We need a driverless pallet stacker for mid-size plants that move tall racks of totes between lines and stores. They want a truck that finds its own way without tape or wires in the floor, and that one person on foot can drive when something goes wrong. It must lift 1.5 t at 600 mm from the fork heel, set loads down at up to 2.3 m, and do a full lift at full load within 30 seconds. The racks are 1.28 m square and 1.81 m tall above the forks. Their undersides are open 1.2 m wide, and the stations hold them 100 mm off the floor.

The truck has to pass a 2.4 m door with the forks down, stay within 2.5 m long and 1.15 m wide, and turn inside a 2 m radius. It rides in a goods lift, so keep it under 1.2 t with its battery. On long runs it should do 1.3 m/s. Floors are dry sealed concrete, 5 to 35 °C, level but with hollows of up to 3 mm. Count on twenty moves an hour, 50 m out loaded and 50 m back empty, a quarter of them to full height, and four hours between charges. It charges unattended at a wall station with two spring contacts, one above the other, 44 mm apart and centred 500 mm above the floor. People walk in the same aisles, so ISO 3691-4 applies.

We'll build about 200 a year. It's a middle-priced product: cost matters, but a truck that stands still costs the customer more. We're an ordinary truck builder, with fabrication, machining, paint and assembly in house and the usual suppliers for castings, forgings, gears, plastics, springs, hydraulics and electronics.

# The design

## What the load does to the truck

Positions are x toward the drive end from the mast's fork side. The fork heel is at x = -84, so the rated load of 14.7 kN acts at x = -684. I estimate 148 kg for carriage and forks and 142 kg for the moving mast. With a 1,027 kg truck, the laden total is 2,527 kg.

## Where the support goes

| Layout | At the brief's limits | Verdict |
|---|---|---|
| Counterbalanced | Front axle 150 mm behind the heel: 1,500 x 0.75 = 1,125 kg m. With the truck's centre of mass 0.8 m behind that axle, 1,400 kg only just balances. | Over 1.2 t |
| Legs outside the load | They must pass a 1.28 m rack | Over 1.15 m wide |
| Legs under the forks | Load rollers at x = -760, outboard of the load's centre | Chosen |

The forks are folded channels that drop over the legs, which suits open-bottomed racks. Lowered, they stand 88 mm high. They are 680 mm wide over both, or 730 mm over the heel gussets.

About 17 kN rests on the load rollers. Two would carry 8.5 kN each, against a rating of 600 kg (5.9 kN). Four in tandem rockers carry 4.3 kN each.

## Reaching 2.3 m through a 2.4 m door

A single-stage mast would need rails about 2.9 m tall. Two stages with 2:1 chains need 1,250 mm of ram stroke for 2,500 mm at the forks, and stand 1,975 mm high lowered.

- **Ram force:** (2 x 1,648 + 142) x 9.81 = 33.7 kN. On a 50 mm bore that is 172 bar before friction; the pump gives 200, which leaves 5.5 kN for it, to be confirmed by test.
- **Speed:** 6 l/min moves the ram at 51 mm/s, so a full lift takes 25 s.
- **Rod:** 40 mm, taken as pinned over 1,415 mm, buckles at 130 kN, nearly four times the load.
- **Chains:** two of 44 kN carry 16.2 kN together, a factor of 5.4.

A ball screw could lift this too, but needs a holding brake and a safety nut. The cylinder holds on a check valve, has a burst valve at its foot, and comes down by weight.

The moving mast's rollers stand 490 mm apart, and so do the carriage's. Under a proof load a third over the rating, 19.6 kN, each carries 19.6 x 686 / 490 / 2 = 13.7 kN, about 14 with the carriage. That presses 570 MPa into a track that bears 590, so no hole may lie under a track. Only 370 mm apart, they would press about 660 MPa and dent it. At full lift the upper rollers' axes stand 60 mm below the outer rails' ends and 70 mm below the inner rails'.

At its root, without gussets, each fork would put 7.36 kN x 650 mm = 4.8 kN m across a transverse weld, about 170 MPa at its lower edges. Two 25 mm gussets per fork therefore run along its sides and end near its neutral axis.

## One wheel that drives and steers

Two driven wheels steered by their speed difference would turn about a point on their own axle line. The fixed load rollers, 1,325 mm away, would scrub. One steered wheel turning ±90° lets the truck pivot about the rollers' line.

| Axis | Needs | Has |
|---|---|---|
| Traction | 2% rolling resistance: 496 N x 0.115 m = 57 N m | 105 N m rated, 300 peak |
| Steering at standstill | 0.6 x 5.8 kN x 75 mm / 4 = 65 N m | 190 N m rated, capped there |
| Lift | 33.7 kN | 35 kN rated, 39 peak |

The 1.5 kW motor stands on the steering axis above a 21:1 spur and bevel train. A sealed slewing bearing carries the unit. The bearing's seat and the servo's pilot are cut in one set-up in a loose drive plate, because they fix the steering mesh.

Rigid casters would lift the drive wheel over a hollow. Each caster is sprung at 61 N/mm and fitted 15 mm compressed: 0.9 kN. A 3 mm hollow under the drive wheel shifts only 2 x 61 x 3 = 370 N to the casters. Three 2 mm shims come out as the drive tread wears.

## Seeing, stopping and driving by hand

A navigation lidar needs no floor marks. Its head starts 2,106 mm up. A rack carried 90 mm off its lowest position tops out at 1,988 mm, and the mast then at 2,020 mm.

Two safety scanners and a contact edge guard the drive end. The brake gives 16 x 21 = 336 N m, or 2.9 kN at the tread: 1.16 m/s² laden. From 1.5 m/s with 0.2 s of delay the truck stops in 1.27 m. On a damp floor with a grip of 0.3 it takes 0.3 + 1.5² / (2 x 0.69) = 1.9 m, 0.4 m more than a 1.5 m field would cover, so the longest field is set to 2.2 m.

For hand driving I keep a tiller rather than a pendant: its upright and fully lowered positions both drop the brake.

## Power and leads

A 24 V, 200 Ah lithium pack holds 4.8 kWh and weighs 90 kg. Lifted over the 838 mm drive wall, its 460 mm case would leave only 114 mm under the control box for a hoist. It slides out sideways instead, on acetal strips. The charging contacts sit on that side's door.

The fork sensors' lead runs over its own sheave beside a chain. A sprung sleeve takes up 15 mm each way at 15 to 45 N. Motor leads loop over the steering axis; one conduit joins the drive bay to the control box.

## Making 200 a year

| Pieces | Material | Process and what it asks |
|---|---|---|
| Body shell, cross walls, caster shelves | S235 | Laser-cut, the shell rolled; welded |
| Leg bars, forks, apron, fork gussets | S355 | Laser-cut, forks folded; welds kept off chain anchors |
| Mast rails | S355 | Sawn mast channel, drilled |
| Cylinder base, barrel | S355 | Turned; honed tube with no cross hole for the seal to pass |
| Piston rod | C45 | Ground bar, hard-chromed |
| Gear case | Cast iron | Sand-cast round two cores; draft from the parting |
| Motor pinion, spur wheel, steering pinion | 16MnCr5 | Hobbed, case-hardened, bores ground |
| Hood, lid | ABS | Vacuum-formed: one raised tool each, with draft |
| Box cover, button panel | DC01 | Laser-cut, rolled or folded |
| Slides, thrust pads, contact block | Acetal | Cut from sheet or turned |

I buy the motors, brake, bevel set, slewing bearing, wheels, pump unit, chains, battery, sensors and controllers.

## Building and reaching it again

Weld and paint the chassis, mast and carriage. Fit rollers and casters, then bolt the bench-built drive unit in from below and its motor from above. Stand the cylinder in its foot and lower the mast over it. Add the head plate, control box and lidar, then the battery, and the hood last.

In service the hood draws forward after four screws. Once the tiller and its bridge are off, the motor lifts out by four more, with the gear case in place.

## Check against the brief

| Target | Verdict |
|---|---|
| 1.5 t at 600 mm | Not shown yet: the mast tracks reach 570 of 590 MPa under the proof load, and only if both sides share it evenly. Fatigue of the leg and fork welds has to be worked out; strength and stability to be tested. A 1.28 m rack has its centre at least 640 mm from the heel, so it may weigh 1.4 t at most, and only 1.0 t where the model has it, 866 mm out; the buyer must say what the racks weigh |
| 2.3 m lift | Met: 2,588 mm |
| Full lift in 30 s | Met: 25 s |
| Rack opening 1.2 m x 100 mm | Met: 730 x 88 mm |
| 2.4 m door | Met: 2,160 mm over the lidar |
| 2.5 x 1.15 m | Met: 2,178 mm long, about 2,250 with the tiller down; 1,024 mm wide |
| 2 m turning radius | Met: 1,708 mm, about 1,780 with the tiller down |
| Under 1.2 t | 1,027 kg estimated; to be weighed |
| 1.3 m/s on long runs | Met: 1.5 m/s drive end first |
| 3 mm hollows | Met: casters have 8 mm of travel upward and 4 mm downward |
| Twenty moves an hour | Driving takes 67 s of each 180 s; to be tested |
| 5 to 35 °C | To be tested |
| Four hours | Travel 0.27, lifts 0.11 and electronics 0.15 kWh an hour make 2.1 kWh; to be tested |
| Charging contacts | Height and spacing met: bars 44 mm apart, centred at 500 mm. Reach open: they lie 76 mm inside the bumper's side, and we have yet to ask whether the station reaches in that far |
| No floor marks, hand driving | Both provided for, but the tiller works through the navigation controller and is dead if that fails: a way round it to the drives must be designed before release. Navigation to be tested, also with the mast raised |
| ISO 3691-4 | Not met until safety scanners also watch the forks' side; then to be tested |
| Middle price | Not costed; a complete bought drive unit should be priced against ours |

The trade-offs I accept, and the faults that must be mended before release:

- Under the proof load the mast tracks have only 3% in hand, and 7% more force on one side uses that up. This stays open: the tracks must be harder or the rollers farther apart.
- Full braking needs a grip of about 0.5 laden and 0.6 empty, so a damp floor will lengthen the stop. The scanners' fields allow for a grip of 0.3; being longer, they let passers-by halt the truck more often.
- Forks first, no safety scanner looks ahead, so speed is held to 0.3 m/s. That can still crush someone against a station: safety scanners must watch this side too, over the rack's full width. How they see past a carried rack has to be worked out.
- The tiller is dead if the navigation controller fails: it must get a way to the drives that doesn't pass through that controller.
- The raised mast blocks part of the lidar's view.
- The steering pinion's key would bear 333 MPa at the servo's peak of 380 N m. If it shears, the truck runs unsteered: the steering drive therefore caps the torque at 190 N m, 2.9 times the need, for 167 MPa.
- Mast, bearings and tiller need shims chosen by hand.

The model that follows still lacks the scanners on the forks' side. They must be in before a truck drives among people.

design.py (build123d, millimetres) builds the pieces and their assembly, and ends with product, the parts list, where each made piece names the folder of its shop programs. Its other words: bodies: what moves as one, the first standing still; joins: how the copies of a body hold; joints: a tree, each at 0 in the pose drawn; stops: copies that meet at the end of a range; couples: gears, screws, belts and cables; rolls: how it runs on the floor; springs: their two ends; cables: drawn only; order: each copy with the way it comes from, and how far; show: about six seconds of the product at work; along: threaded on before the wire is fixed; carries: the load of its use; yearly: how many are made in a year; spec: the ratings, loads, sizes and flows of such a product; drives: what moves each axis; tools: tool points with their payload; unit: two parts of one bought reducer or screw. Part 1 of 6:

FILE: design.py
"""Autonomous pallet stacker, 1.5 t. x points to the drive end and is 0 on the mast's fork side."""
import math
from functools import cache

from build123d import *


def sin(a):
    return math.sin(math.radians(a))


def cos(a):
    return math.cos(math.radians(a))


def tan(a):
    return math.tan(math.radians(a))


def polar(r, angles, x=0, y=0):
    return [(x + r * cos(a), y + r * sin(a)) for a in angles]


def grid(xs, ys):
    return [(x, y) for x in xs for y in ys]


# ---------------------------------------------------------------- sizes

# Lift: mast and carriage are drawn lowered, and placed raised by LIFT and twice LIFT
LIFT = 45
STROKE = 1250

TIGHT = 0.02  # the interference of a seat with its bearing or shaft

# Body
HALF, NOSE, CORNER, CROWN, SWEEP = 410, 765, 170, 1100, 13
SHELL_T, SILL_Z, SKIRT_Z = 8, 30, 288
INNER_HALF = HALF - SHELL_T
MAST_WALL_X, DRIVE_WALL_X, WALL_T = 133, 385, 10
WELL_X, BAY_X = MAST_WALL_X + WALL_T, DRIVE_WALL_X + WALL_T
MAST_WALL_TOP, DRIVE_WALL_TOP = 925, 838
HOOD_EDGE = [(397, 845), (447, SKIRT_Z + 2)]
HOOD_EDGE_R, HOOD_GAP = 70, 2
CHEEK_X, CHEEK_TOP, CHEEK_R, PLUG_AT = 45, 737, 12, (118, 622)
CASTER_TOP, CASTER_SHIMS, CASTER_SHIM_T, SHELF_T = 190, 3, 2, 12  # a shim comes out for each 2 that the drive wheel's tread has worn
SHELF_Z = CASTER_TOP + CASTER_SHIMS * CASTER_SHIM_T
HAND_SLOT = (216, 329, 680, 709, 14)
BATTERY_X, BATTERY_W, BATTERY_Z, BATTERY_TOP = 264, 200, 300, 760  # it slides out through a door in the far side
SLIDE_XS, SLIDE_W, SLIDE_T, SLIDE_BOLT_YS, SLIDE_SCREW_YS = (190, 338), 40, 6, (-345, 345), (-380, 0, 380)
BATTERY_FEET, SLIDE_SCREWS, FLOOR_TOP = grid(SLIDE_XS, SLIDE_BOLT_YS), grid(SLIDE_XS, SLIDE_SCREW_YS), BATTERY_Z - SLIDE_T
DOORWAY, DOOR, DOOR_T, DOOR_SCREWS = (160, 368, FLOOR_TOP, 800, 12), (140, 388, 280, 812, 12), 6, grid((150, 378), (310, 545, 780))
CHARGER_AT, CHARGER_BARS, CHARGER_STUDS = (265, 500), (-22, 22), (-35, 35)
CHARGER_SCREWS, CONTACT_T, CONTACT_NECK, CONTACT_SHOULDER, LUG_T = grid((-72, 72), (-38, 38)), 10, 16, 16, 3
CONTACT_POSTS = grid(CHARGER_STUDS, CHARGER_BARS)
CONDUIT_AT, CONDUIT_HOLE, HOSE_HOLE = (88, 338), (376, 250), (150, 120)
WINDOWS, WINDOW = grid((-220, 220), (793,)), (80, 25, 15)  # the battery leads pass here

# Hood and lid
HOOD_T, HOOD_Z, HOOD_SLOPE, HOOD_DRAFT = 4, SKIRT_Z + HOOD_GAP, 23, 1.2
HOOD_ROWS = [(HOOD_Z, NOSE, CROWN, SWEEP), (450, 754, 900, 15), (620, 729, 690, 18), (780, 690, 580, 20), (880, 654, 540, 21)]
CREST_Z, DECK_Z, POD_Z, HOLLOW_Z = 852, 786, 782, 750
HOOD_BUTTON, GAUGE_AT = (606, 220), (485, -225)
LID_T, LID_L, LID_HALF, LID_LAND, LID_TILT, LID_ORIGIN = 3, 234, 408, 25, 6.5, (149, 817)
LID_PIVOT, LID_HINGE_Y, LID_OPEN, LID_EDGE_R = (391, 866), 340, 118, 7
LID_SCREW_X, HINGE_SCREW_Z, HINGE_HOLES, NUT_PLATE_T = 206, 822, (-11, 11), 5
TAB_X, TAB_ANGLES = 540, (-8, 8)
SCOOP_X, SCOOP_DRAFT = 462, 8
FILLER_ENDS, FILLER_PLAY, HINGE_NOTCH = (399, 548), 1, (404, 22, 10)  # the hood draws off forward: a slot behind the tiller post, closed by a filler

# Legs and load rollers
TRACK = 250
LEG_W, LEG_BAR_T, LEG_Z, LEG_TOP, LEG_TIP = 140, 25, 22, 78, -870
LEG_GAP = LEG_W - 2 * LEG_BAR_T
ROCKER_X, ROCKER_Z, ROCKER_T, TANDEM = -760, 48, 8, 52
ROCKER_STOP, STOP_HOLE, ROCKER_SWING = 32, 20.5, 6.7  # a screw's head on the rocker swings in a hole of the leg bar, through which it is undone
ROLLER_D, ROLLER_W, TREAD_T, AXLE_D, SHIM_T = 80, 70, 8, 20, 1.5

# Mast
RAIL_W, RAIL_H, RAIL_T = 108, 60, 15
MAST_X = RAIL_W / 2
OUTER_Y, OUTER_TOP, OUTER_RAIL_TOP = 320, 1762, 1920  # the outer rails rise above the control box
INNER_Y, INNER_Z, INNER_TOP = OUTER_Y - RAIL_H - 3, 90, 1950
TIE_T, LOWER_TIE, UPPER_TIE = 12, (INNER_Z, 200), (1590, 1710)
TIE_BLOCK_Y, TIE_BLOCK_W, TIE_BLOCK_L, TIE_BLOCK_ZS = 295, 46, 200, (100, 725)
MAST_ROLLER_ZS, CARRIAGE_ROLLER_ZS = (120, 610), (140, 630)
STUB_D, STUB_SHOULDER, MAST_ROLLER, MAST_RING_W = 32, 3, (40, 77.2, 42), 38  # the roller's inner ring is the narrower
STUB_END = STUB_SHOULDER + MAST_RING_W + 0.5
ROLLER_PLAY = RAIL_W - 2 * RAIL_T - MAST_ROLLER[1]
# The load presses the lower rollers toward the drive end and the upper ones toward the forks: their stubs stand half the play that way, so that the inner mast runs plumb
MAST_STUBS = list(zip((ROLLER_PLAY / 2, -ROLLER_PLAY / 2), MAST_ROLLER_ZS))
PAD_D, PAD_T, PAD_SHIM_T = 46, 4, 2  # each pad's shims are chosen from 0 to 4 after welding, for 0.5 of side play
LAMP_Z, LAMP_HOLES = 1128, (-78, 78)
RAIL_SCREW_INSET, RAIL_SCREW_ZS, RAIL_TOP_SCREW_Z = RAIL_T / 2, (250, 470, 690), 1720
GUARD_Y, GUARD_ZS, GUARD_T, GUARD_BAR, WASHER_T = 288, (960, 1090, 1220, 1350), 6, (25, 20), 1.6
GUARD_HOLES, GUARD_X = grid((-GUARD_Y, GUARD_Y), GUARD_ZS), RAIL_W + GUARD_BAR[0]
LEDGE = (320, 40, 4)

# Cylinder and chains
RAM_X, BORE, BARREL_D, RAM_D = 50, 50, 60, 40
FOOT_X, FOOT_T, BARREL_Z, BARREL_TOP, PISTON_Z, PISTON_L = 12, 25, 150, 1520, 160, 60
ROOT_GAP, WELD_BEVEL, BASE_CUP = 3, 6, (40, 30)
GLAND_D, GLAND_T, COLLAR_H = 86, 16, 24
COLLAR_SOCKET, MOUTH_D, SEAL_LEAD, BARREL_EDGE, ROD_EDGE, VENT_FLAT = 10, 53, 15, 0.5, 2, 1
BARREL_END = BARREL_TOP - COLLAR_H + COLLAR_SOCKET
PORT_D, PORT_DEPTH, PORT_NECK, PORT_RING, HOSE_Z = 17.8, 2.4, 13.8, 2.2, 36  # ISO 6149, M16 x 1.5
GLAND_BOLTS = polar(36.5, range(30, 360, 60))
CROSSHEAD_Z, CROSSHEAD_TOP, CROSSHEAD_HALF, CROSSHEAD_NOSE, RAM_SOCKET = 1575, 1697, 40, -36, 30
CROSSHEAD_BOLTS = grid((-22, 22), (1610, 1665))
CROSSHEAD_SHIMS = 3  # of 1 each, chosen from 0 to 6: they set the rod in line with its barrel once the mast bears on its rollers
CROSSHEAD_BACK = RAIL_W - RAM_X - CROSSHEAD_SHIMS
SHEAVE_Z, CHAIN_Y, CHAIN_R, LEAD_Y, SHEAVE_BEARING = 1640, 56, 48, 106, (30, 62, 23.8)
CHAIN_KEEPER_X, CHAIN_KEEPER_Y, CHAIN_KEEPER_SCREWS = -60, -75, grid((0,), (-25, 25))
ANCHOR_Z, LUG_Z, ANCHOR_T, CLAMP_Y = 1470, 240, 20, 43
ANCHOR_STUD, SPLIT_PIN_Z = 46, -39
ENCODER_AT, ENCODER_LEAD_Z, ENCODER_PLUG, TIE_ARCH = (45, -125), LEG_TOP + 22, (15, 40), (30, 130, 20)
WIRE_AT, LUG_LEAD = (ENCODER_AT[0] - 36, ENCODER_AT[1]), (RAM_X - CHAIN_R + 4, LEAD_Y)
LEAD_ANCHOR, LEAD_ANCHOR_T, LEAD_GLAND_L = (RAM_X + CHAIN_R, LEAD_Y, 1545), 8, 22  # between the two ties' travels
TAKE_UP, TAKE_UP_D, TAKE_UP_BORE, TAKE_UP_HEAD, TAKE_UP_THREAD = 15, 12, 8, 13, 9  # it slides 15 each way
LEAD_WIRE, LEAD_COIL_D, LEAD_TURNS, LEAD_FREE, LEAD_FITTED = 1.6, 19.5, 12, 75, 45  # 1 N/mm: 15 to 45 N on the lead

# Carriage and forks
FORK_W, FORK_T, FORK_R, FORK_Z, FORK_TOP = 180, 6, 14, 26, 88
FORK_TIP, FORK_NECK, TAPER_X, TIP_HALF, TIP_Z = -1230, -1050, -1086, 42, 54
APRON_X, APRON_T, APRON_TOP, GUSSET_T = -34, 20, 670, 25
HEEL_X = APRON_X + APRON_T
CARRIAGE_Y, ROLLER_PLATE_T = INNER_Y - RAIL_H - 3, 20
GUSSET_X, HEEL_R, TOE_TOP, TOE_KNEE, TOE_X, TOE_Z, STIFFENER_T = -84, 50, 84, -200, -380, 60, 10  # the toes end near the fork's neutral axis
APRON_WINDOW, ANCHOR_WINDOW = (125, 300, 580), (85, 180)  # half widths and heights; the lower part gives a spanner room at the chain anchors
TUBE_D, TUBE_WALL, TUBE_KNEE, TUBE_BEND, TUBE_R, TUBE_END = 8, 1.5, -1050, 35, 30, 124
TIP_EYE_X, ROOT_EYE_Z, APRON_LEAD_Y, EYE_HOLES = -1205, 112, -75, (-14, 14)
SPLITTER, SPLITTER_T = ((0, 145), grid((-22, 22), (0,))), 14

# Drive unit
DRIVE_X, WHEEL_D, WHEEL_W, WHEEL_HUB_D = 565, 230, 75, 190
AXLE_Z = WHEEL_D / 2
WHEEL_BOLTS = polar(41, range(90, 450, 72))
SPUR_M, MOTOR_TEETH, SPUR_TEETH, BEVEL_TEETH, CROWN_TEETH = 2, 19, 51, 6, 47
BEVEL_Y = SPUR_M * (MOTOR_TEETH + SPUR_TEETH) / 2
STEER_M, STEER_TEETH, SERVO_TEETH = 2.5, 115, 23
SERVO_Y = -STEER_M * (STEER_TEETH + SERVO_TEETH) / 2
CASE_Z, CASE_FLOOR, CASE_TOP, CASE_BACK, CASE_HUB, CASE_FACE, CASE_R = 240, 252, 290, 41, 72, 112, 94
CASE_BOLTS = polar(91, [90 + s * a for a in (55, 105, 155) for s in (-1, 1)])
CASE_DOWELS = polar(91, (10, 170))
COVER_BOLTS, COVER_SEAT, COVER_PLUGS = polar(85.5, range(0, 360, 60)), 154, polar(58, (90, 15, 270))  # drain, oil level and breather
PINION_BEARING, PINION_CUP, PINION_Z, PINION_LAND = (20, 42, 15), 12, 192, 39
KEEPER_T, KEEPER_SCREWS = 4, polar(26.5, range(45, 360, 90), 0, BEVEL_Y)
WHEEL_BEARING, WHEEL_CUP, WHEEL_BEARING_YS = (35, 62, 18), 14, (52, 102)
SEAL_D, SEAL_Y, SEAL_LIP, SEAT_LEAD, COVER_LEAD = 55, 44, 48, 1.5, 1.8
CUP_SHIM_T, WASHER_D, END_WASHER_T = 0.5, 20, 1.5  # the shims of both shafts are chosen for the bevel mesh and the bearings' preload
PINION_CUP_ZS = (PINION_Z + PINION_BEARING[2] - PINION_CUP, CASE_FLOOR - PINION_BEARING[2])
PINION_SEAT_Z, KEEPER_Z = PINION_CUP_ZS[0] - CUP_SHIM_T, PINION_CUP_ZS[1] + PINION_CUP + CUP_SHIM_T
SPUR_Z, SPUR_W, STEER_GEAR_T = 258, 20, 22
SPUR_HUB, CROWN_HUB, NILOS_T = 36, 58, 0.3
MOTOR_Z = CASE_TOP + STEER_GEAR_T
MOTOR_L, BRAKE_L, MOTOR_PILOT = 230, 50, 70
MOTOR_BOLTS, MOTOR_EAR_T, BRAKE_BOLTS = polar(91, (60, 120, 220, 320)), 12, polar(56, range(90, 450, 120))
SLEW_BORE, SLEW_D, SLEW_H, SLEW_SEAT, GEAR_SPIGOT = 156, 262, 26, 2, 3
DRIVE_PLATE_Z, DRIVE_PLATE_T = MOTOR_Z + SLEW_H, 20
DRIVE_PLATE_TOP = DRIVE_PLATE_Z + DRIVE_PLATE_T
SLEW_BOLTS = polar(119, (0, 50, 130, 180, 230, 310))
SERVO_BOLTS, SERVO_PILOT = grid((-36, 36), (-36, 36)), 65
SERVO_SHAFT_D, SERVO_KEY_Z, SERVO_KEY_L, SERVO_PINION_LEAD = 16, 13, 20, 0.8  # the shaft's tip enters the pinion ahead of the key
RIB_Y, RIB_T, BRIDGE_Z, BRIDGE_T = 125, 20, 691, 12
PLATE_BOLTS, PLATE_DOWELS = [grid(xs, (RIB_T / 2 - RIB_Y, RIB_Y - RIB_T / 2)) for xs in ((-135, -85, 92), (-110,))]
RIB_WINDOW_AT, RIB_WINDOW = (530, 540), (80, 100, 35)
BRIDGE_TOP = BRIDGE_Z + BRIDGE_T
PILLAR_XS = (505, 640)
FILLER_PILLARS = grid((495,), (-32, 32))
PILLARS = grid(PILLAR_XS, (RIB_T / 2 - RIB_Y, RIB_Y - RIB_T / 2))

# Casters
CASTER_X, CASTER_Y, TRAIL, CASTER_D, CASTER_W = 545, 348, 38, 115, 50
CASTER_AXLES = [(-TRAIL, CASTER_D / 2), (41, 64)]
CASTER_GAP, CASTER_CHEEK_T, CASTER_CROWN_Z = CASTER_W + 2 * SHIM_T, 6, 120
# Each king pin turns and slides in two bushes, under a spring that stands on a thrust bearing
KING_D, SWIVEL_Z, SWIVEL_BEARING, SPRING_SEAT_T, CASTER_DROOP, CASTER_BUMP = 30, 136, (30, 52, 16), 6, 4, 8
COIL_WIRE, COIL_D, COIL_TURNS, COIL_FREE, COIL_FITTED = 7, 50, 5, 87, 72  # 61 N/mm: 0.9 kN a caster, which leaves 5 kN on the drive wheel
COIL_Z = SWIVEL_Z + SWIVEL_BEARING[2] + SPRING_SEAT_T
COIL_TOP = COIL_Z + COIL_FITTED
SLEEVE_D, SLEEVE_Z, SLEEVE_TOP, SLEEVE_MOUTH = 66, 142, 310, 62
FLANGE_D, FLANGE_T, CASTER_BOLTS = 104, 12, polar(43, range(45, 360, 90))
BUSH = (30, 36, 20, 44, 3)  # bore, outside, length under the flange, flange and its thickness

# Bumper and scanners
BUMPER_END, BUMPER_PLAN = 645, (920, 484, 190, 1500, 11)
BUMPER_TOP, BUMPER_T, BUMPER_Z, RIM_T = 100, 6, 56, 4
BUMPER_BOLT_Z, BUMPER_BOLT_ANGLES, EDGE_BOLT_ANGLES = 74, (-10, -3.5, 3.5, 10), (-9.5, 0, 9.5)
SCANNER_AT, SCANNER_TURN, SCANNER_SCREWS, SCANNER_GUARD_T = (752, 372), 35, [(8, -28), (8, 28)], 4
SCANNER_SIDE_SCREWS = [((x, s * 40, 40), (0, s, 0)) for s in (-1, 1) for x in (-24, 24)]
EDGE_STUD_ANGLE, EDGE_STUD_Z = 30, 72

# Tiller
POST_D, POST_WALL, POST_Z, POST_TOP, POST_HOLE = 88.9, 4, 762, 965, 96
SPINDLE_D, HOUSING_TOP, STOP_R, STOP_D, SWIVEL = 30, 752, 31, 12, 90
HOUSING_BOLTS, SENSOR_SCREWS = polar(47.5, range(45, 360, 90)), [(0, -42), (0, 42)]
BRACKET_BOLTS, BRACKET_HALF, BRACKET_T, BRACKET_TOP = grid((-20, 20), (-20, 20)), 45, 8, 1040
CAP_SCREWS = grid((-20, 20), (BRACKET_T / 2 - BRACKET_HALF, BRACKET_HALF - BRACKET_T / 2))
ARM_PIVOT, ARM_SWING, ARM_HALF, ARM_T, HEAD_LEAN, ARM_TOP = (92, 1028), 70, 34, 6, 12, (3, 97)
ARM_BUSH_T, ARM_SHIM_T, LUG_PIN_L = 0.9, 1.5, 65  # each side's shims are chosen from 0 to 3 after welding and painting, for 0.5 of play
ARM_STOP_R, ARM_STOP_ANGLE, SPRING_FOOT, SPRING_LUG = 30, 170, (-34, 995), (17, -25)
HEAD_SCREWS = grid((-18, 18), (-18, 18))
LOBE_R, SWITCH_ANGLE, DRIVING, SWITCH_SCREWS = 54, 176, (10, 60), grid((8, 28), (31,))  # the tiller switch is on only between these angles of the arm
SWITCH_FACE = ARM_PIVOT[0] - LOBE_R - 2

# Control box and what stands on it
BOX_HALF, BOX_Z, BOX_T, SHEET_T, SKIN_T, BOX_SEAM, COVER_Z = 300, 1412, 4, 3, 2, 318, 1512
HEAD_PLATE_T, PANEL_X, COVER_PLAN = 12, 420, (436, BOX_HALF + SKIN_T, 22, 1400, 7)
HEAD_FACE = MAST_WALL_X + HEAD_PLATE_T
HEAD_BOLTS = grid((-283, 283), (1450, 1587, 1724))
BOX_SCREWS, FLOOR_SCREWS = [grid((MAST_WALL_X + HEAD_PLATE_T / 2,), (-y, y)) for y in (200, 240)]
BOX_PLAY, HEAD_CORNER = 4, 8  # the box hangs on the head plate's top edge, and shims fill the play at its floor screws
COVER_SCREWS = grid((345,), (1535, 1738))
SOUNDER_AT, SOUNDER_SCREWS, STOP_AT = (222, 1670), grid((-39, 39), (-39, 39)), (210, 1478)
BUTTON_YS, BUTTON_Z, BUTTON_HOLE, STATUS_AT = (-90, 0, 90), 1485, 22.5, (45, 1505)
DISPLAY_Z, DISPLAY_SCREWS = 1597, grid((-72, 72), (-50, 50))
SERVICE_AT, SERVICE_SCREWS, GLAND_AT = (205, 0), grid((-36, 36), (-46, 46)), (185, 255)
LIDAR_X, LIDAR_Z, LIDAR_POST_D, LIDAR_POST_WALL, BEACON_X = 244, 2044, 48.3, 3.2, 322
POST_FOOT_T, POST_CAP_T, LIDAR_PLATE_T, BEAM_T = 6, 8, 6, 8
POST_BOLTS, LIDAR_SCREWS = grid((-22, 22), (-54, 54)), grid((-44, 44), (-24, 24))
LAMP_LEADS, LAMP_GLAND_L = grid((160,), (-280, 280)), 40
SPOT_LEAD_Z, ANTENNA_AT = 1990, (335, 190)
SPOT_AT, SPOT_TILT, SPOT_D, SPOT_SCREWS = (366, 2010), 35, 56, [(320, -14), (320, 14)]

# Electrics: (y, z) of each middle, and the fixing holes about it
SINK_T, SINK_BOLTS = 8, grid((-382, -153), (310, 555))
TRACTION_DRIVE = ((-320, 662), grid((-60, 60), (-80, 80)))
STEERING_DRIVE = ((-195, 680), grid((-30, 30), (-58, 58)))
CONTACTORS = [((y, 480), grid((0,), (-52, 52))) for y in (-298, -362)]
FUSE = ((-225, 480), grid((0,), (-52, 52)))
BRANCH_FUSES = ((-173, 470), grid((0,), (-48, 48)))
COIL_RELAYS = [((y, 362), grid((0,), (-39, 39))) for y in (-193, -170)]
CONVERTER = ((-275, 350), grid((-60, 60), (0,)))
CONTROLLER = ((0, 1675), grid((-120, 120), (-45, 45)))
RELAY, EVALUATOR = [((y, 1505), grid((0,), (-58, 58))) for y in (-125, 100)]
RADIO = ((0, 1535), grid((-58, 58), (0,)))
BAY_JUNCTION, BOX_JUNCTION = [(at, grid((-56, 56), (0,))) for at in ((0, 765), (200, 1640))]
SINK_UNITS, HEAD_UNITS = (TRACTION_DRIVE, STEERING_DRIVE, *CONTACTORS, FUSE, BRANCH_FUSES, *COIL_RELAYS, CONVERTER), (CONTROLLER, RELAY, EVALUATOR, RADIO, BOX_JUNCTION)
BOARD = ((195, 1540), grid((-45, 45), (-20, 20)))
BOARD_SIZE, BOARD_T, BOARD_LIFT, PLUG_XS, PLUG_Y = (100, 50), 1.6, 10, (-25, -6, 4, 14, 24, 34), 13
SENSOR_Y, LEAD_HOLE = -185, (LEAD_Y + 22, 1500)
LIMIT_SENSORS, HEIGHT_SWITCH = [(SENSOR_Y, LOWER_TIE[1] + STROKE - 15), (SENSOR_Y, UPPER_TIE[0] + 12)], (SENSOR_Y, UPPER_TIE[1] - 10)
MAST_SENSORS = [*LIMIT_SENSORS, HEIGHT_SWITCH]
SENSOR_NOSE, HEIGHT_SWITCH_GAP = 22, 1.5  # the height switch is set by its nuts to this gap from the upper tie, with the forks empty
HEIGHT_SWITCH_X = RAIL_W + TIE_T + HEIGHT_SWITCH_GAP + SENSOR_NOSE
PUMP_AT, PUMP_BOLTS = (475, 265, 520), (-41, 41)

# The load: a tube rack of 600 x 400 totes
RACK_X, RACK_SIZE, RACK_TUBE, RACK_TOP, RACK_DECK, RACK_SHELF, RACK_SPLIT = -950, 1280, 28, 1795, 155, 1055, -201
TOTE_PITCH = 141

# ---------------------------------------------------------------- features

CUT = Mode.SUBTRACT
PITCH = {3: 0.5, 4: 0.7, 5: 0.8, 6: 1, 8: 1.25, 10: 1.5, 12: 1.75, 16: 2}
CORE = {3: 2.5, 4: 3.3, 5: 4.2, 6: 5, 8: 6.8, 10: 8.5, 12: 10.2, 16: 14}
CLEAR = {3: 3.4, 4: 4.5, 5: 5.5, 6: 6.6, 8: 9, 10: 11, 12: 13.5, 16: 17.5}
COUNTERSINK, HEAD_SUNK = 12, 0.4  # for ISO 10642 M5, whose head lies below the face
FRONT, REAR, FAR, NEAR, UP, DOWN = (1, 0, 0), (-1, 0, 0), (0, 1, 0), (0, -1, 0), (0, 0, 1), (0, 0, -1)
BOTH = (-1, 1)


def mirrored(points):
    """A closed outline from its half on the +x side, given bottom to top."""
    return [*points, *((-p[0], *p[1:]) for p in reversed(points) if p[0])]


def shape(points):
    """A face through corners (x, y) or (x, y, radius)."""
    if sum(a[0] * b[1] - a[1] * b[0] for a, b in zip(points, [*points[1:], points[0]])) < 0:
        points = points[::-1]
    corners, edges, ends = [Vector(p[0], p[1]) for p in points], [], []
    for k, (p, at) in enumerate(zip(points, corners)):
        if len(p) > 2 and p[2]:
            a, b = (corners[k - 1] - at).normalized(), (corners[(k + 1) % len(points)] - at).normalized()
            half = a.get_angle(b) / 2
            ends.append((at + a * p[2] / tan(half), at + b * p[2] / tan(half), at + (a + b).normalized() * (p[2] / sin(half) - p[2])))
        else:
            ends.append((at, at, None))
    for (a, b, middle), following in zip(ends, [*ends[1:], ends[0]]):
        if middle is not None:
            edges.append(Edge.make_three_point_arc(a, middle, b))
        if (following[0] - b).length > 1e-6:
            edges.append(Edge.make_line(b, following[0]))
    return Face(Wire(edges))


def outline(points, mode=Mode.ADD):
    add(shape(points), mode=mode)


def panel(x0, x1, y0, y1, r=0):
    return [(x0, y0, r), (x1, y0, r), (x1, y1, r), (x0, y1, r)]


def holes(d, points):
    with Locations(*points):
        Circle(d / 2, mode=CUT)


def prism(axis, points, a, b, mode=Mode.ADD):
    """An outline in (y, z), (x, z) or (x, y), extruded from a to b along the third axis."""
    plane = {"x": Plane.YZ.offset(a), "y": Plane.XZ.offset(-a), "z": Plane.XY.offset(a)}[axis]
    extrude(plane * shape(points), amount=b - a, dir={"x": FRONT, "y": FAR, "z": UP}[axis], mode=mode)


def block(x0, x1, y0, y1, z0, z1, r=0, mode=Mode.ADD):
    prism("z", panel(x0, x1, y0, y1, r), z0, z1, mode)


def rounds(d, points, way, length, mode=Mode.ADD):
    add([Solid.make_cylinder(d / 2, length, Plane(p, z_dir=way)) for p in points], mode=mode)


def bores(d, points, way, length):
    rounds(d, points, way, length, CUT)


def spun(profile):
    return Solid.revolve(Plane.XZ * shape(profile), 360, Axis.Z)


def turned(profile, mode=Mode.ADD):
    """A profile in (radius, z), revolved about z."""
    revolve(Plane.XZ * shape(profile), Axis.Z, mode=mode)


def tapped(m, points, way, depth):
    """Blind threads, drilled three pitches deeper."""
    r, end = CORE[m] / 2, depth + 3 * PITCH[m]
    hole = spun([(0, 0), (m / 2, 0), (m / 2, depth), (r, depth), (r, end), (0, end + r / tan(59))])
    add([Plane(p, z_dir=way) * hole for p in points], mode=CUT)


def lead_in(d, at, way, depth, angle=30):
    """A cone at the mouth of a bore."""
    add(Plane(at, z_dir=way) * spun([(0, 0), (d / 2 + depth * tan(angle), 0), (d / 2, depth), (0, depth)]), mode=CUT)


def about(unit):
    """A pattern of holes, set about its middle."""
    (y, z), pattern = unit
    return [(y + u, z + v) for u, v in pattern]


def on(points, z):
    return [(x, y, z) for x, y in points]


def bow(back, nose, half, corner, crown, sweep, inset=0.0):
    """A plan with straight sides, round corners and a crowned front that is swept back by an angle."""
    nose, half, corner, crown = nose - inset, half - inset, corner - inset, crown - inset
    apex = nose + crown * (1 / cos(sweep) - 1)
    shoulder = apex - half * tan(sweep)
    return [(back, -half), (shoulder, -half, corner), (apex, 0, crown), (shoulder, half, corner), (back, half)]


def folded(line, t, r):
    """The section of a sheet whose outer face runs through the corners of line, turning left, with inner radius r."""
    pts = [Vector(*p) for p in line]
    lefts = [Vector(-(b - a).Y, (b - a).X).normalized() for a, b in zip(pts, pts[1:])]
    outer, inner = [], []
    for k, p in enumerate(pts):
        a, b = lefts[max(k - 1, 0)], lefts[min(k, len(lefts) - 1)]
        q, turn = p + (a + b) * (t / (1 + a.dot(b))), a.cross(b).Z
        radii = (0, 0) if abs(turn) < 1e-9 else (r + t, r) if turn > 0 else (r, r + t)
        outer.append((p.X, p.Y, radii[0]))
        inner.append((q.X, q.Y, radii[1]))
    return outer + inner[::-1]


def side(y, x=0, z=0):
    """Places a plate drawn in (x, z); its thickness runs from y toward the near side."""
    return Plane((x, y, z), x_dir=FRONT, z_dir=NEAR).location


def across(x, y=0, z=0):
    """Places a plate drawn in (y, z); its thickness runs from x toward the drive end."""
    return Plane((x, y, z), x_dir=FAR, z_dir=FRONT).location


def facing(way, *points):
    """Places with their z along way."""
    return [Plane(p, x_dir=FAR if abs(way[0]) > 0.99 else Vector(FRONT) - Vector(way) * way[0], z_dir=way).location for p in points]


def pair(y, t, x=0, z=0):
    """Two side plates of thickness t whose outer faces lie at -y and +y."""
    return [side(-y + t, x, z), side(y, x, z)]


# ---------------------------------------------------------------- chassis

PLAN = (NOSE, HALF, CORNER, CROWN, SWEEP)
CORNER_AT = (bow(0, *PLAN)[1][0] - CORNER * tan((90 - SWEEP) / 2), HALF - CORNER)
FORK_SPREAD = TRACK + FORK_W / 2


def crown_points(nose, crown, inset, angles, z):
    """Points on a crowned front, each with its outward direction."""
    return [((nose - crown + (crown - inset) * cos(a), (crown - inset) * sin(a), z), (cos(a), sin(a), 0)) for a in angles]


def skirt_way(s):
    return sin(55), s * cos(55), 0


def skirt_hole(s, r, z=70):
    """A point on the axis of the scanner lead's hole, r from the centre of the skirt's corner."""
    return tuple(Vector(CORNER_AT[0], s * CORNER_AT[1], z) + Vector(skirt_way(s)) * r)


def hood_opening(gap):
    """The side view of the hood's place, grown by gap."""
    (x0, z0), (x1, z1) = HOOD_EDGE
    lean = (x1 - x0) / (z0 - z1)
    return [(x0 - gap - 60 * lean, z0 + 60), (x1 - gap + gap * lean, z1 - gap, HOOD_EDGE_R + gap), (850, z1 - gap), (850, z0 + 60)]


@cache
def make_body_shell():
    with BuildPart() as part:
        prism("z", bow(MAST_WALL_X, *PLAN), SILL_Z, 850)
        prism("z", bow(MAST_WALL_X - 1, *PLAN, SHELL_T), SILL_Z, 850, CUT)
        lid_line = [(x, LID_ORIGIN[1] - 0.15 + (x - LID_ORIGIN[0]) * tan(LID_TILT)) for x in (100, 420)]
        prism("y", [*lid_line, (420, 900), (100, 900)], -HALF, HALF, CUT)
        prism("y", hood_opening(HOOD_GAP), -HALF, HALF, CUT)
        prism("y", panel(*HAND_SLOT), -HALF, -INNER_HALF, CUT)
        # Caster arches, cut square to the plate where it curves
        prism("y", [(448, SILL_Z), (486, 140, 35), (600, 140), (600, SILL_Z)], -HALF, HALF, CUT)
        for s in BOTH:
            ray = Plane((CORNER_AT[0], s * CORNER_AT[1], 0), x_dir=(cos(27), -s * sin(27), 0), z_dir=(sin(27), s * cos(27), 0))
            arch = shape([(-50, -s * SILL_Z), (5, -s * SILL_Z), (5, -s * 140, 30), (-50, -s * 140)])
            extrude(ray.offset(130) * arch, amount=50, dir=ray.z_dir, mode=CUT)
            bores(14, [skirt_hole(s, 150)], skirt_way(s), 30)
        for at, way in crown_points(NOSE, CROWN, SHELL_T + 1, BUMPER_BOLT_ANGLES, BUMPER_BOLT_Z):
            bores(CLEAR[8], [at], way, 12)
        prism("y", panel(*DOORWAY), INNER_HALF, HALF, CUT)
        bores(6, [(x, HALF, z) for x, z in DOOR_SCREWS], NEAR, SHELL_T)
    return part.part


@cache
def make_mast_wall():
    with BuildPart() as part:
        with BuildSketch():
            outline(mirrored([(INNER_HALF, SILL_Z), (INNER_HALF, 812), (OUTER_Y, 812, 6), (OUTER_Y, MAST_WALL_TOP, 6)]))
            for s in BOTH:
                outline(panel(s * TRACK - LEG_W / 2 - 0.2, s * TRACK + LEG_W / 2 + 0.2, 0, LEG_TOP), CUT)
            outline(panel(-16, 16, 0, 62, 12), CUT)
            holes(24, [CONDUIT_HOLE])
            holes(14, [(ENCODER_AT[1], ENCODER_LEAD_Z)])
        extrude(amount=WALL_T)
    return part.part


@cache
def make_drive_wall():
    with BuildPart() as part:
        with BuildSketch():
            outline(panel(-INNER_HALF, INNER_HALF, SILL_Z, DRIVE_WALL_TOP))
            with Locations(*WINDOWS):
                RectangleRounded(2 * WINDOW[0], 2 * WINDOW[1], WINDOW[2], mode=CUT)
            holes(24, [CONDUIT_HOLE])
            holes(40, [HOSE_HOLE])
            holes(4, about(BAY_JUNCTION))
            holes(CLEAR[10], [(PUMP_AT[1] + y, PUMP_AT[2]) for y in PUMP_BOLTS])
            holes(6, SINK_BOLTS)
            holes(5, [(s * LID_HINGE_Y + y, HINGE_SCREW_Z) for s in BOTH for y in HINGE_HOLES])
        extrude(amount=WALL_T)
    return part.part


@cache
def make_battery_floor():
    with BuildPart() as part:
        with BuildSketch():
            outline(panel(WELL_X, DRIVE_WALL_X, -INNER_HALF, INNER_HALF))
            holes(10, BATTERY_FEET)
            holes(5, SLIDE_SCREWS)
        extrude(amount=WALL_T)
    return part.part


@cache
def make_battery_slide():
    with BuildPart() as part:
        with BuildSketch():
            RectangleRounded(SLIDE_W, 2 * INNER_HALF - 8, 6)
            holes(CLEAR[10], grid((0,), SLIDE_BOLT_YS))
        extrude(amount=SLIDE_T)
        with Locations(*on(grid((0,), SLIDE_SCREW_YS), SLIDE_T)):
            CounterSinkHole(CLEAR[5] / 2, COUNTERSINK / 2, counter_sink_angle=90)
    return part.part


@cache
def make_battery_door():
    """It carries the charging contacts."""
    with BuildPart() as part:
        with BuildSketch():
            outline(panel(*DOOR))
            outline(panel(*HAND_SLOT), CUT)
            holes(CLEAR[6], DOOR_SCREWS)
            holes(32, about((CHARGER_AT, CONTACT_POSTS)))
            holes(6, about((CHARGER_AT, CHARGER_SCREWS)))
        extrude(amount=DOOR_T)
    return part.part


@cache
def make_mast_cheek_far():
    with BuildPart() as part:
        prism("z", folded([(MAST_WALL_X, HALF), (CHEEK_X, HALF), (CHEEK_X, OUTER_Y)], SHELL_T, CHEEK_R), SILL_Z, CHEEK_TOP)
        bores(12, [(PLUG_AT[0], HALF, PLUG_AT[1])], NEAR, SHELL_T)
    return part.part


@cache
def make_mast_cheek_near():
    return mirror(make_mast_cheek_far(), Plane.XZ)


CHEEK_CAP = [(CHEEK_X, OUTER_Y), (MAST_WALL_X, OUTER_Y), (MAST_WALL_X, HALF), (CHEEK_X, HALF, CHEEK_R + SHELL_T)]


@cache
def make_cheek_cap():
    with BuildPart() as part:
        prism("z", CHEEK_CAP, 0, SHELL_T)
    return part.part


@cache
def make_conduit_cap():
    with BuildPart() as part:
        prism("z", CHEEK_CAP, 0, SHELL_T)
        bores(24, [CONDUIT_AT], UP, SHELL_T)
    return part.part


@cache
def make_leg_bar():
    with BuildPart() as part:
        with BuildSketch():
            outline([(LEG_TIP, LEG_Z + 14), (LEG_TIP + 40, LEG_Z), (MAST_WALL_X - 30, LEG_Z), (MAST_WALL_X, SILL_Z), (DRIVE_WALL_X, SILL_Z), (DRIVE_WALL_X, LEG_TOP), (LEG_TIP, LEG_TOP, 6)])
            holes(AXLE_D, [(ROCKER_X, ROCKER_Z)])
            holes(STOP_HOLE, [(ROCKER_X + ROCKER_STOP, ROCKER_Z)])
        extrude(amount=LEG_BAR_T)
        bores(6, [(ROCKER_X, LEG_TOP, LEG_BAR_T / 2)], NEAR, LEG_TOP - ROCKER_Z)
    return part.part


@cache
def make_leg_top():
    with BuildPart() as part:
        block(ROCKER_X + 105, MAST_WALL_X, -LEG_GAP / 2, LEG_GAP / 2, 0, WALL_T)
    return part.part


@cache
def make_leg_nose():
    with BuildPart() as part:
        block(-LEG_GAP / 2, LEG_GAP / 2, LEG_Z + 14, LEG_TOP - 6, 0, 12)
    return part.part


@cache
def make_foot_plate():
    with BuildPart() as part:
        with BuildSketch():
            outline(panel(FOOT_X, MAST_WALL_X, LEG_W / 2 - TRACK, TRACK - LEG_W / 2))
            holes(30.5, [(RAM_X, 0)])
            holes(6, [(ENCODER_AT[0], ENCODER_AT[1] + y) for y in (-36, 36)])
        extrude(amount=FOOT_T)
    return part.part


def channel(z0, z1):
    """Hot-rolled mast channel, with its back on y = 0; its track is 0.8 wider than the rollers."""
    # Under the proof load, a third over the rating, a roller presses with 14 kN on a line of 41: 570 MPa, where a track of S355 bears 590. No hole lies under a track.
    block(-MAST_X, MAST_X, 0, RAIL_H, z0, z1)
    block(RAIL_T - MAST_X, MAST_X - RAIL_T, RAIL_T, RAIL_H, z0, z1, mode=CUT)


@cache
def make_outer_rail_near():
    with BuildPart() as part:
        channel(LEG_TOP, OUTER_RAIL_TOP)
        tapped(4, [(0, 0, LAMP_Z + z) for z in LAMP_HOLES], FAR, 9)
        tapped(6, [(RAIL_SCREW_INSET - MAST_X, 0, z) for z in RAIL_SCREW_ZS], FAR, 10)
        tapped(6, [(-MAST_X, RAIL_SCREW_INSET, RAIL_TOP_SCREW_Z)], FRONT, 10)
    return part.part


@cache
def make_outer_rail_far():
    return mirror(make_outer_rail_near(), Plane.YZ)


@cache
def make_tie_block():
    with BuildPart() as part:
        block(-TIE_BLOCK_W / 2, TIE_BLOCK_W / 2, 0, TIE_BLOCK_L, 0, MAST_WALL_X - RAIL_W)
    return part.part


@cache
def make_head_block():
    with BuildPart() as part:
        with BuildSketch():
            outline(panel(TIE_BLOCK_Y - TIE_BLOCK_W / 2, TIE_BLOCK_Y + TIE_BLOCK_W / 2, BOX_Z, OUTER_TOP))
            holes(10, [p for p in HEAD_BOLTS if p[0] > 0])
        extrude(amount=MAST_WALL_X - RAIL_W)
    return part.part


@cache
def make_drive_plate():
    """It is finished alone and bolted up under the ribs. The slewing bearing's seat and the servo's pilot, which fix the steering mesh, are cut in one set-up."""
    back = BAY_X + 5 - DRIVE_X
    with BuildPart() as part:
        with BuildSketch():
            outline([(back, -135, 6), (-56, -135, 15), (-56, SERVO_Y - 54, 18), (56, SERVO_Y - 54, 18), (56, -135, 15), (140, -135, 30), (140, 135, 30), (back, 135, 6)])
            holes(204, [(0, 0)])
            holes(SERVO_PILOT + 0.05, [(0, SERVO_Y)])
            holes(CLEAR[8], SLEW_BOLTS)
            holes(CLEAR[10], PLATE_BOLTS)
            holes(8.1, PLATE_DOWELS)
            holes(6, [(x, SERVO_Y + y) for x, y in SERVO_BOLTS])
        extrude(amount=DRIVE_PLATE_T)
        bores(SLEW_D + 0.1, [(0, 0, 0)], UP, SLEW_SEAT)
    return part.part


@cache
def make_drive_rib():
    """The two are welded in while they are bolted and dowelled to a jig plate."""
    with BuildPart() as part:
        with BuildSketch():
            outline([(BAY_X, DRIVE_PLATE_TOP), (675, DRIVE_PLATE_TOP), (660, BRIDGE_Z, 6), (BAY_X, BRIDGE_Z)])
            with Locations(RIB_WINDOW_AT):
                RectangleRounded(2 * RIB_WINDOW[0], 2 * RIB_WINDOW[1], RIB_WINDOW[2], mode=CUT)
        extrude(amount=RIB_T)
        tapped(6, [(x, BRIDGE_Z, RIB_T / 2) for x in PILLAR_XS], NEAR, 14)
        tapped(10, [(DRIVE_X + x, DRIVE_PLATE_TOP, RIB_T / 2) for x, y in PLATE_BOLTS if y > 0], FAR, 24)
        bores(8, [(DRIVE_X + PLATE_DOWELS[0][0], DRIVE_PLATE_TOP, RIB_T / 2)], FAR, 16)
    return part.part


@cache
def make_caster_shelf():
    with BuildPart() as part:
        with BuildSketch():
            outline([(BAY_X, 270), (602, 290, 15), (602, 390), (CORNER_AT[0] - 2, INNER_HALF), (BAY_X, INNER_HALF)])
            holes(SLEEVE_D + 0.5, [(CASTER_X, CASTER_Y)])
            holes(CLEAR[8], [(CASTER_X + x, CASTER_Y + y) for x, y in CASTER_BOLTS])
        extrude(amount=SHELF_T)
    return part.part


@cache
def make_contact_block():
    with BuildPart() as part:
        with BuildSketch():
            RectangleRounded(172, 104, 12)
            holes(CONTACT_NECK, CONTACT_POSTS)
            holes(CLEAR[6], CHARGER_SCREWS)
        extrude(amount=CONTACT_T)
    return part.part


@cache
def make_contact_bar():
    with BuildPart() as part:
        with BuildSketch():
            RectangleRounded(120, 28, 6)
            holes(8, grid(CHARGER_STUDS, (0,)))
        extrude(amount=CONTACT_T)
    return part.part


@cache
def make_contact_post():
    """Its neck reaches through the block, so that the screw clamps lug, post and bar, copper on copper."""
    r, bore = CONTACT_NECK / 2 - 0.15, CLEAR[8] / 2
    with BuildPart() as part:
        turned([(bore, -CONTACT_SHOULDER), (10.5, -CONTACT_SHOULDER), (11, 0.5 - CONTACT_SHOULDER), (11, 0), (r, 0), (r, CONTACT_T - 0.5), (r - 0.5, CONTACT_T), (bore, CONTACT_T)])
    return part.part


@cache
def make_mast_guard():
    with BuildPart() as part:
        with BuildSketch():
            outline(panel(-303, 303, MAST_WALL_TOP + 3, BOX_Z - 6, 8))
            holes(8, GUARD_HOLES)
        extrude(amount=GUARD_T)
    return part.part


@cache
def make_guard_spacer():
    """Welded along the rail's back, it takes the guard's screws and closes the gap at its side."""
    depth, width = GUARD_BAR
    with BuildPart() as part:
        block(-depth / 2, depth / 2, -width / 2, width / 2, MAST_WALL_TOP + 3, BOX_Z - 3)
        tapped(6, [(depth / 2, 0, z) for z in GUARD_ZS], REAR, 15)
    return part.part


@cache
def make_guard_ledge():
    """Backs the guard's top or bottom edge."""
    with BuildPart() as part:
        with BuildSketch():
            RectangleRounded(*LEDGE[:2], 4)
        extrude(amount=LEDGE[2])
    return part.part


# ---------------------------------------------------------------- hood and lid


def creases(body, above):
    """The sharp edges of a body that lie higher than a level."""
    found = []
    for edge in body.edges():
        if edge.bounding_box().min.Z > above:
            a, b = [face.normal_at(edge @ 0.5) for face in body.faces() if any(edge.is_same(e) for e in face.edges())]
            if a.get_angle(b) > 5:
                found.append(edge)
    return found


def hood_half(z):
    return HALF - (z - HOOD_Z) * tan(HOOD_DRAFT)


def hood_top(x, t=0):
    return CREST_Z - (x - BAY_X) * tan(HOOD_SLOPE) - t / cos(HOOD_SLOPE)


@cache
def hood_body(t, back, foot=HOOD_Z):
    """The hood as a solid, t under its outer face, from back to its nose."""
    def hollow(z):
        g = t + (z - HOLLOW_Z) * tan(SCOOP_DRAFT)
        half = [(850, 300 + g), (562 - g, 300 + g, 35 + g), (562 - g, 140 + g, 45 - g), (SCOOP_X - g, 140 + g, 45 + g)]
        return Plane.XY.offset(z) * shape([*half, *((p[0], -p[1], *p[2:]) for p in half[::-1])])

    with BuildPart() as scoop:
        loft([hollow(HOLLOW_Z - t), hollow(870)])
        fillet([e for e in scoop.edges().group_by(Axis.Z)[0] if e.center().X < 849], 12 + t)
    with BuildPart() as pod:
        loft([Plane.XY.offset(z) * shape(bow(440, 732, 160, 70, 400, 12, t - (POD_Z - z) * tan(2))) for z in (520, POD_Z - t)])
        fillet([e for e in pod.edges().group_by(Axis.Z)[-1] if e.center().X > 441], 12 - t)
    with BuildPart() as body:
        loft([Plane.XY.offset(z) * shape(bow(back, nose + t - t / cos((z - HOOD_Z) / 28), hood_half(z), CORNER, crown, angle, t)) for z, nose, crown, angle in HOOD_ROWS])
        knee = BAY_X + (hood_top(BAY_X, t) - DECK_Z + t) / tan(HOOD_SLOPE)
        prism("y", [(back - 10, hood_top(back - 10, t)), (knee, DECK_Z - t, 30 + t), (800, DECK_Z - t), (800, 950), (back - 10, 950)], -450, 450, CUT)
        add(scoop.part, mode=CUT)
        fillet([e for e in creases(body.part, HOLLOW_Z - 10) if e.bounding_box().max.X > back + 1], 12 - t)
        add(pod.part)
        fillet([e for e in creases(body.part, HOLLOW_Z - 10) if e.bounding_box().min.X > 400], 6 + t)
        if foot < HOOD_Z:
            prism("z", bow(back, *PLAN, t), foot, HOOD_Z)
    return body.part


GAUGE_WAY = (sin(HOOD_SLOPE), 0, cos(HOOD_SLOPE))

GAUGE_SEAT = Vector(*GAUGE_AT, hood_top(GAUGE_AT[0]))


@cache
def make_hood():
    with BuildPart() as part:
        add(hood_body(0, 370))
        add(hood_body(HOOD_T, 360), mode=CUT)
        prism("y", [(x, z - 1e-3 * (z == HOOD_Z), *r) for x, z, *r in hood_opening(0)], -450, 450, Mode.INTERSECT)
        bores(POST_HOLE, [(DRIVE_X, 0, POD_Z)], DOWN, HOOD_T)
        block(WELL_X, DRIVE_X, -POST_HOLE / 2, POST_HOLE / 2, HOLLOW_Z, 900, mode=CUT)
        end, half, r = HINGE_NOTCH
        for y in (-LID_HINGE_Y, LID_HINGE_Y):
            block(WELL_X, end, y - half, y + half, POD_Z, 900, r, CUT)
        bores(CLEAR[6], on(PILLARS, POD_Z), DOWN, HOOD_T)
        bores(BUTTON_HOLE, [(HOOD_BUTTON[0], s * HOOD_BUTTON[1], HOLLOW_Z) for s in BOTH], DOWN, HOOD_T)
        bores(BUTTON_HOLE, [GAUGE_SEAT + Vector(GAUGE_WAY)], -Vector(GAUGE_WAY), HOOD_T + 2)
    return part.part


@cache
def make_hood_filler():
    """Lies flush in the hood's slot and stays on its pillars when the hood comes off."""
    (back, front), half = FILLER_ENDS, POST_HOLE / 2 - FILLER_PLAY
    foot = SCOOP_X - (POD_Z - HOLLOW_Z) * tan(SCOOP_DRAFT)
    rise = (hood_top(foot) - POD_Z) / (1 - tan(HOOD_SLOPE) * tan(SCOOP_DRAFT))
    with BuildPart() as part:
        prism("y", folded([(front, POD_Z), (foot, POD_Z), (foot - rise * tan(SCOOP_DRAFT), POD_Z + rise), (back, hood_top(back))], HOOD_T, 6), -half, half)
        bores(POST_HOLE, [(DRIVE_X, 0, POD_Z)], DOWN, HOOD_T)
        bores(CLEAR[6], on(FILLER_PILLARS, POD_Z), DOWN, HOOD_T)
    return part.part


@cache
def make_hood_tab():
    """Stands up inside the skirt and takes a knock on the hood's lower edge."""
    with BuildPart() as part:
        block(-20, 20, -25, 25, 0, 5, 6)
    return part.part


@cache
def lid_body(t):
    """The battery lid as a solid, t under its outer face: a deck with a tray, between two raised shoulders."""
    def slope(rear):
        angle = math.atan2(rear - LID_LAND, 175)
        knee = 175 - t * math.tan(angle / 2)
        return [(-20, LID_LAND - t + (knee + 20) * math.tan(angle)), (knee, LID_LAND - t, 60 + t), (300, LID_LAND - t), (300, 120), (-20, 120)]

    def plan(z):
        return Plane.XY.offset(z) * shape(panel(t + z * tan(9), LID_L - t - z * tan(5), t + z * tan(12) - LID_HALF, LID_HALF - t - z * tan(12), 24 - t))

    with BuildPart() as tray:
        loft([Plane.XY.offset(z) * shape(panel(40 - g, 160 + g, -150 - g, 150 + g, 18 + g)) for z, g in ((12 - t, 0.8 * t), (70 - t, 0.8 * t + 12))])
        fillet(tray.edges().group_by(Axis.Z)[0], 5 + t)
    with BuildPart() as shoulder:
        loft([Plane.XY.offset(z) * shape(panel(t + 0.5 + z * tan(9), 222 - t, 250 + t + z * tan(11), 372 - t - z * tan(18), 12 - t)) for z in (0, 90)])
        prism("y", slope(82), 0, 450, CUT)
        fillet(creases(shoulder.part, 1), LID_EDGE_R - t)
    with BuildPart() as body:
        loft([plan(0), plan(90)])
        prism("y", slope(50), -450, 450, CUT)
        add(tray.part, mode=CUT)
        fillet(creases(body.part, 1), LID_EDGE_R - t)
        add([shoulder.part, shoulder.part.mirror(Plane.XZ)])
    return body.part


LID_HOLES = [(LID_SCREW_X, s * LID_HINGE_Y + y) for s in BOTH for y in HINGE_HOLES]


@cache
def make_battery_lid():
    with BuildPart() as part:
        add(lid_body(0))
        add(lid_body(LID_T), mode=CUT)
        bores(CLEAR[5], on(LID_HOLES, LID_LAND), DOWN, LID_T)
    return part.part


@cache
def make_nut_plate():
    with BuildPart() as part:
        with BuildSketch():
            RectangleRounded(20, 44, 4)
            holes(5, grid((0,), HINGE_HOLES))
        extrude(amount=NUT_PLATE_T)
    return part.part


# ---------------------------------------------------------------- bumper

BUMPER_UNDER = BUMPER_TOP - BUMPER_T
BUMPER_CORNER = (bow(0, *BUMPER_PLAN)[1][0] - BUMPER_PLAN[2] * tan((90 - BUMPER_PLAN[4]) / 2), BUMPER_PLAN[1] - BUMPER_PLAN[2])
EDGE_STUDS = [((x, s * y, EDGE_STUD_Z), (cos(EDGE_STUD_ANGLE), s * sin(EDGE_STUD_ANGLE), 0)) for s in BOTH for x, y in polar(BUMPER_PLAN[2] + 28, [EDGE_STUD_ANGLE], *BUMPER_CORNER)]
SCANNERS = [Pos(SCANNER_AT[0], s * SCANNER_AT[1], BUMPER_TOP) * Rot(0, 0, s * SCANNER_TURN) for s in BOTH]


def bumper_band(inner, outer, z0, z1):
    """A band that lies between two distances outside the bumper plate's edge."""
    prism("z", bow(BUMPER_END, *BUMPER_PLAN, -outer), z0, z1)
    prism("z", bow(BUMPER_END - 1, *BUMPER_PLAN, -inner), z0, z1, CUT)


@cache
def make_bumper_plate():
    with BuildPart() as part:
        with BuildSketch():
            outline(bow(BUMPER_END, *BUMPER_PLAN))
            outline(bow(500, *PLAN, -0.5), CUT)
            outline(panel(NOSE + 14, NOSE + 44, -7, 7, 6.5), CUT)
            holes(CLEAR[5], [tuple((at * Pos(*p)).position)[:2] for at in SCANNERS for p in SCANNER_SCREWS])
            holes(16, [tuple((at * Pos(-14, 0)).position)[:2] for at in SCANNERS])
        extrude(amount=BUMPER_T)
    return part.part


@cache
def make_bumper_rim():
    with BuildPart() as part:
        bumper_band(-RIM_T, 0, BUMPER_Z, BUMPER_UNDER)
        for at, way in crown_points(BUMPER_PLAN[0], BUMPER_PLAN[3], RIM_T + 1, EDGE_BOLT_ANGLES, BUMPER_BOLT_Z):
            bores(CLEAR[5], [at], way, RIM_T + 2)
        bores(CLEAR[5], [(BUMPER_END + 20, -600, BUMPER_BOLT_Z)], FAR, 1200)
    return part.part


@cache
def make_bumper_flange():
    with BuildPart() as part:
        with BuildSketch(Plane.XZ):
            outline(panel(CROWN, CROWN + SHELL_T, BUMPER_Z, BUMPER_UNDER))
        revolve(axis=Axis.Z, revolution_arc=24)
        for a in BUMPER_BOLT_ANGLES:
            bores(8, on(polar(CROWN - 1, [a + 12]), BUMPER_BOLT_Z), (cos(a + 12), sin(a + 12), 0), SHELL_T + 2)
    return part.part


@cache
def make_edge_carrier():
    with BuildPart() as part:
        bumper_band(0, 10, BUMPER_Z, BUMPER_TOP + 1)
        for at, way in crown_points(BUMPER_PLAN[0], BUMPER_PLAN[3], 1, EDGE_BOLT_ANGLES, BUMPER_BOLT_Z):
            bores(5, [at], way, 10)
        for s in BOTH:
            bores(5, [(BUMPER_END + 20, s * BUMPER_PLAN[1], BUMPER_BOLT_Z)], (0, s, 0), 9)
    return part.part


@cache
def make_edge_rubber():
    with BuildPart() as part:
        bumper_band(10, 28, BUMPER_Z - 2, BUMPER_TOP - 3)
        outside = shape(bow(BUMPER_END, *BUMPER_PLAN, -28)).outer_wire()
        rims = [e for e in part.edges() if e.bounding_box().size.Z < 0.1 and e.length > 30]
        fillet([e for e in rims if outside.distance_to(((e @ 0.5).X, (e @ 0.5).Y, 0)) < 0.1], 12)
        for at, way in EDGE_STUDS:
            bores(6, [Vector(at) + Vector(way)], -Vector(way), 9)
    return part.part


@cache
def make_edge_stud():
    with BuildPart() as part:
        turned([(0, -8), (3, -8), (3, 0), (7, 0), (7, 8, 3), (0, 8)])
    return part.part


@cache
def make_scanner_guard():
    t = SCANNER_GUARD_T
    with BuildPart() as part:
        prism("y", folded([(50, 105), (-50, 105), (-50, 0), (40, 0)], t, t), -50, 50)
        with BuildSketch(Plane.XY.offset(60)):
            Rectangle(120, 120)
            outline([(-61, -28), (-36, -28), (-20, -50, 20), (50, -50, 48), (50, 50, 48), (-20, 50, 20), (-36, 28), (-61, 28)], CUT)
        extrude(amount=50, mode=CUT)
        with BuildSketch():
            Rectangle(120, 120)
            outline([(-61, -28), (-36, -28), (-28, -40), (40, -40, 8), (40, 40, 8), (-28, 40), (-36, 28), (-61, 28)], CUT)
        extrude(amount=60, mode=CUT)
        bores(CLEAR[5], SCANNER_SCREWS, UP, t)
        bores(16, [(-14, 0)], UP, t)
    return part.part
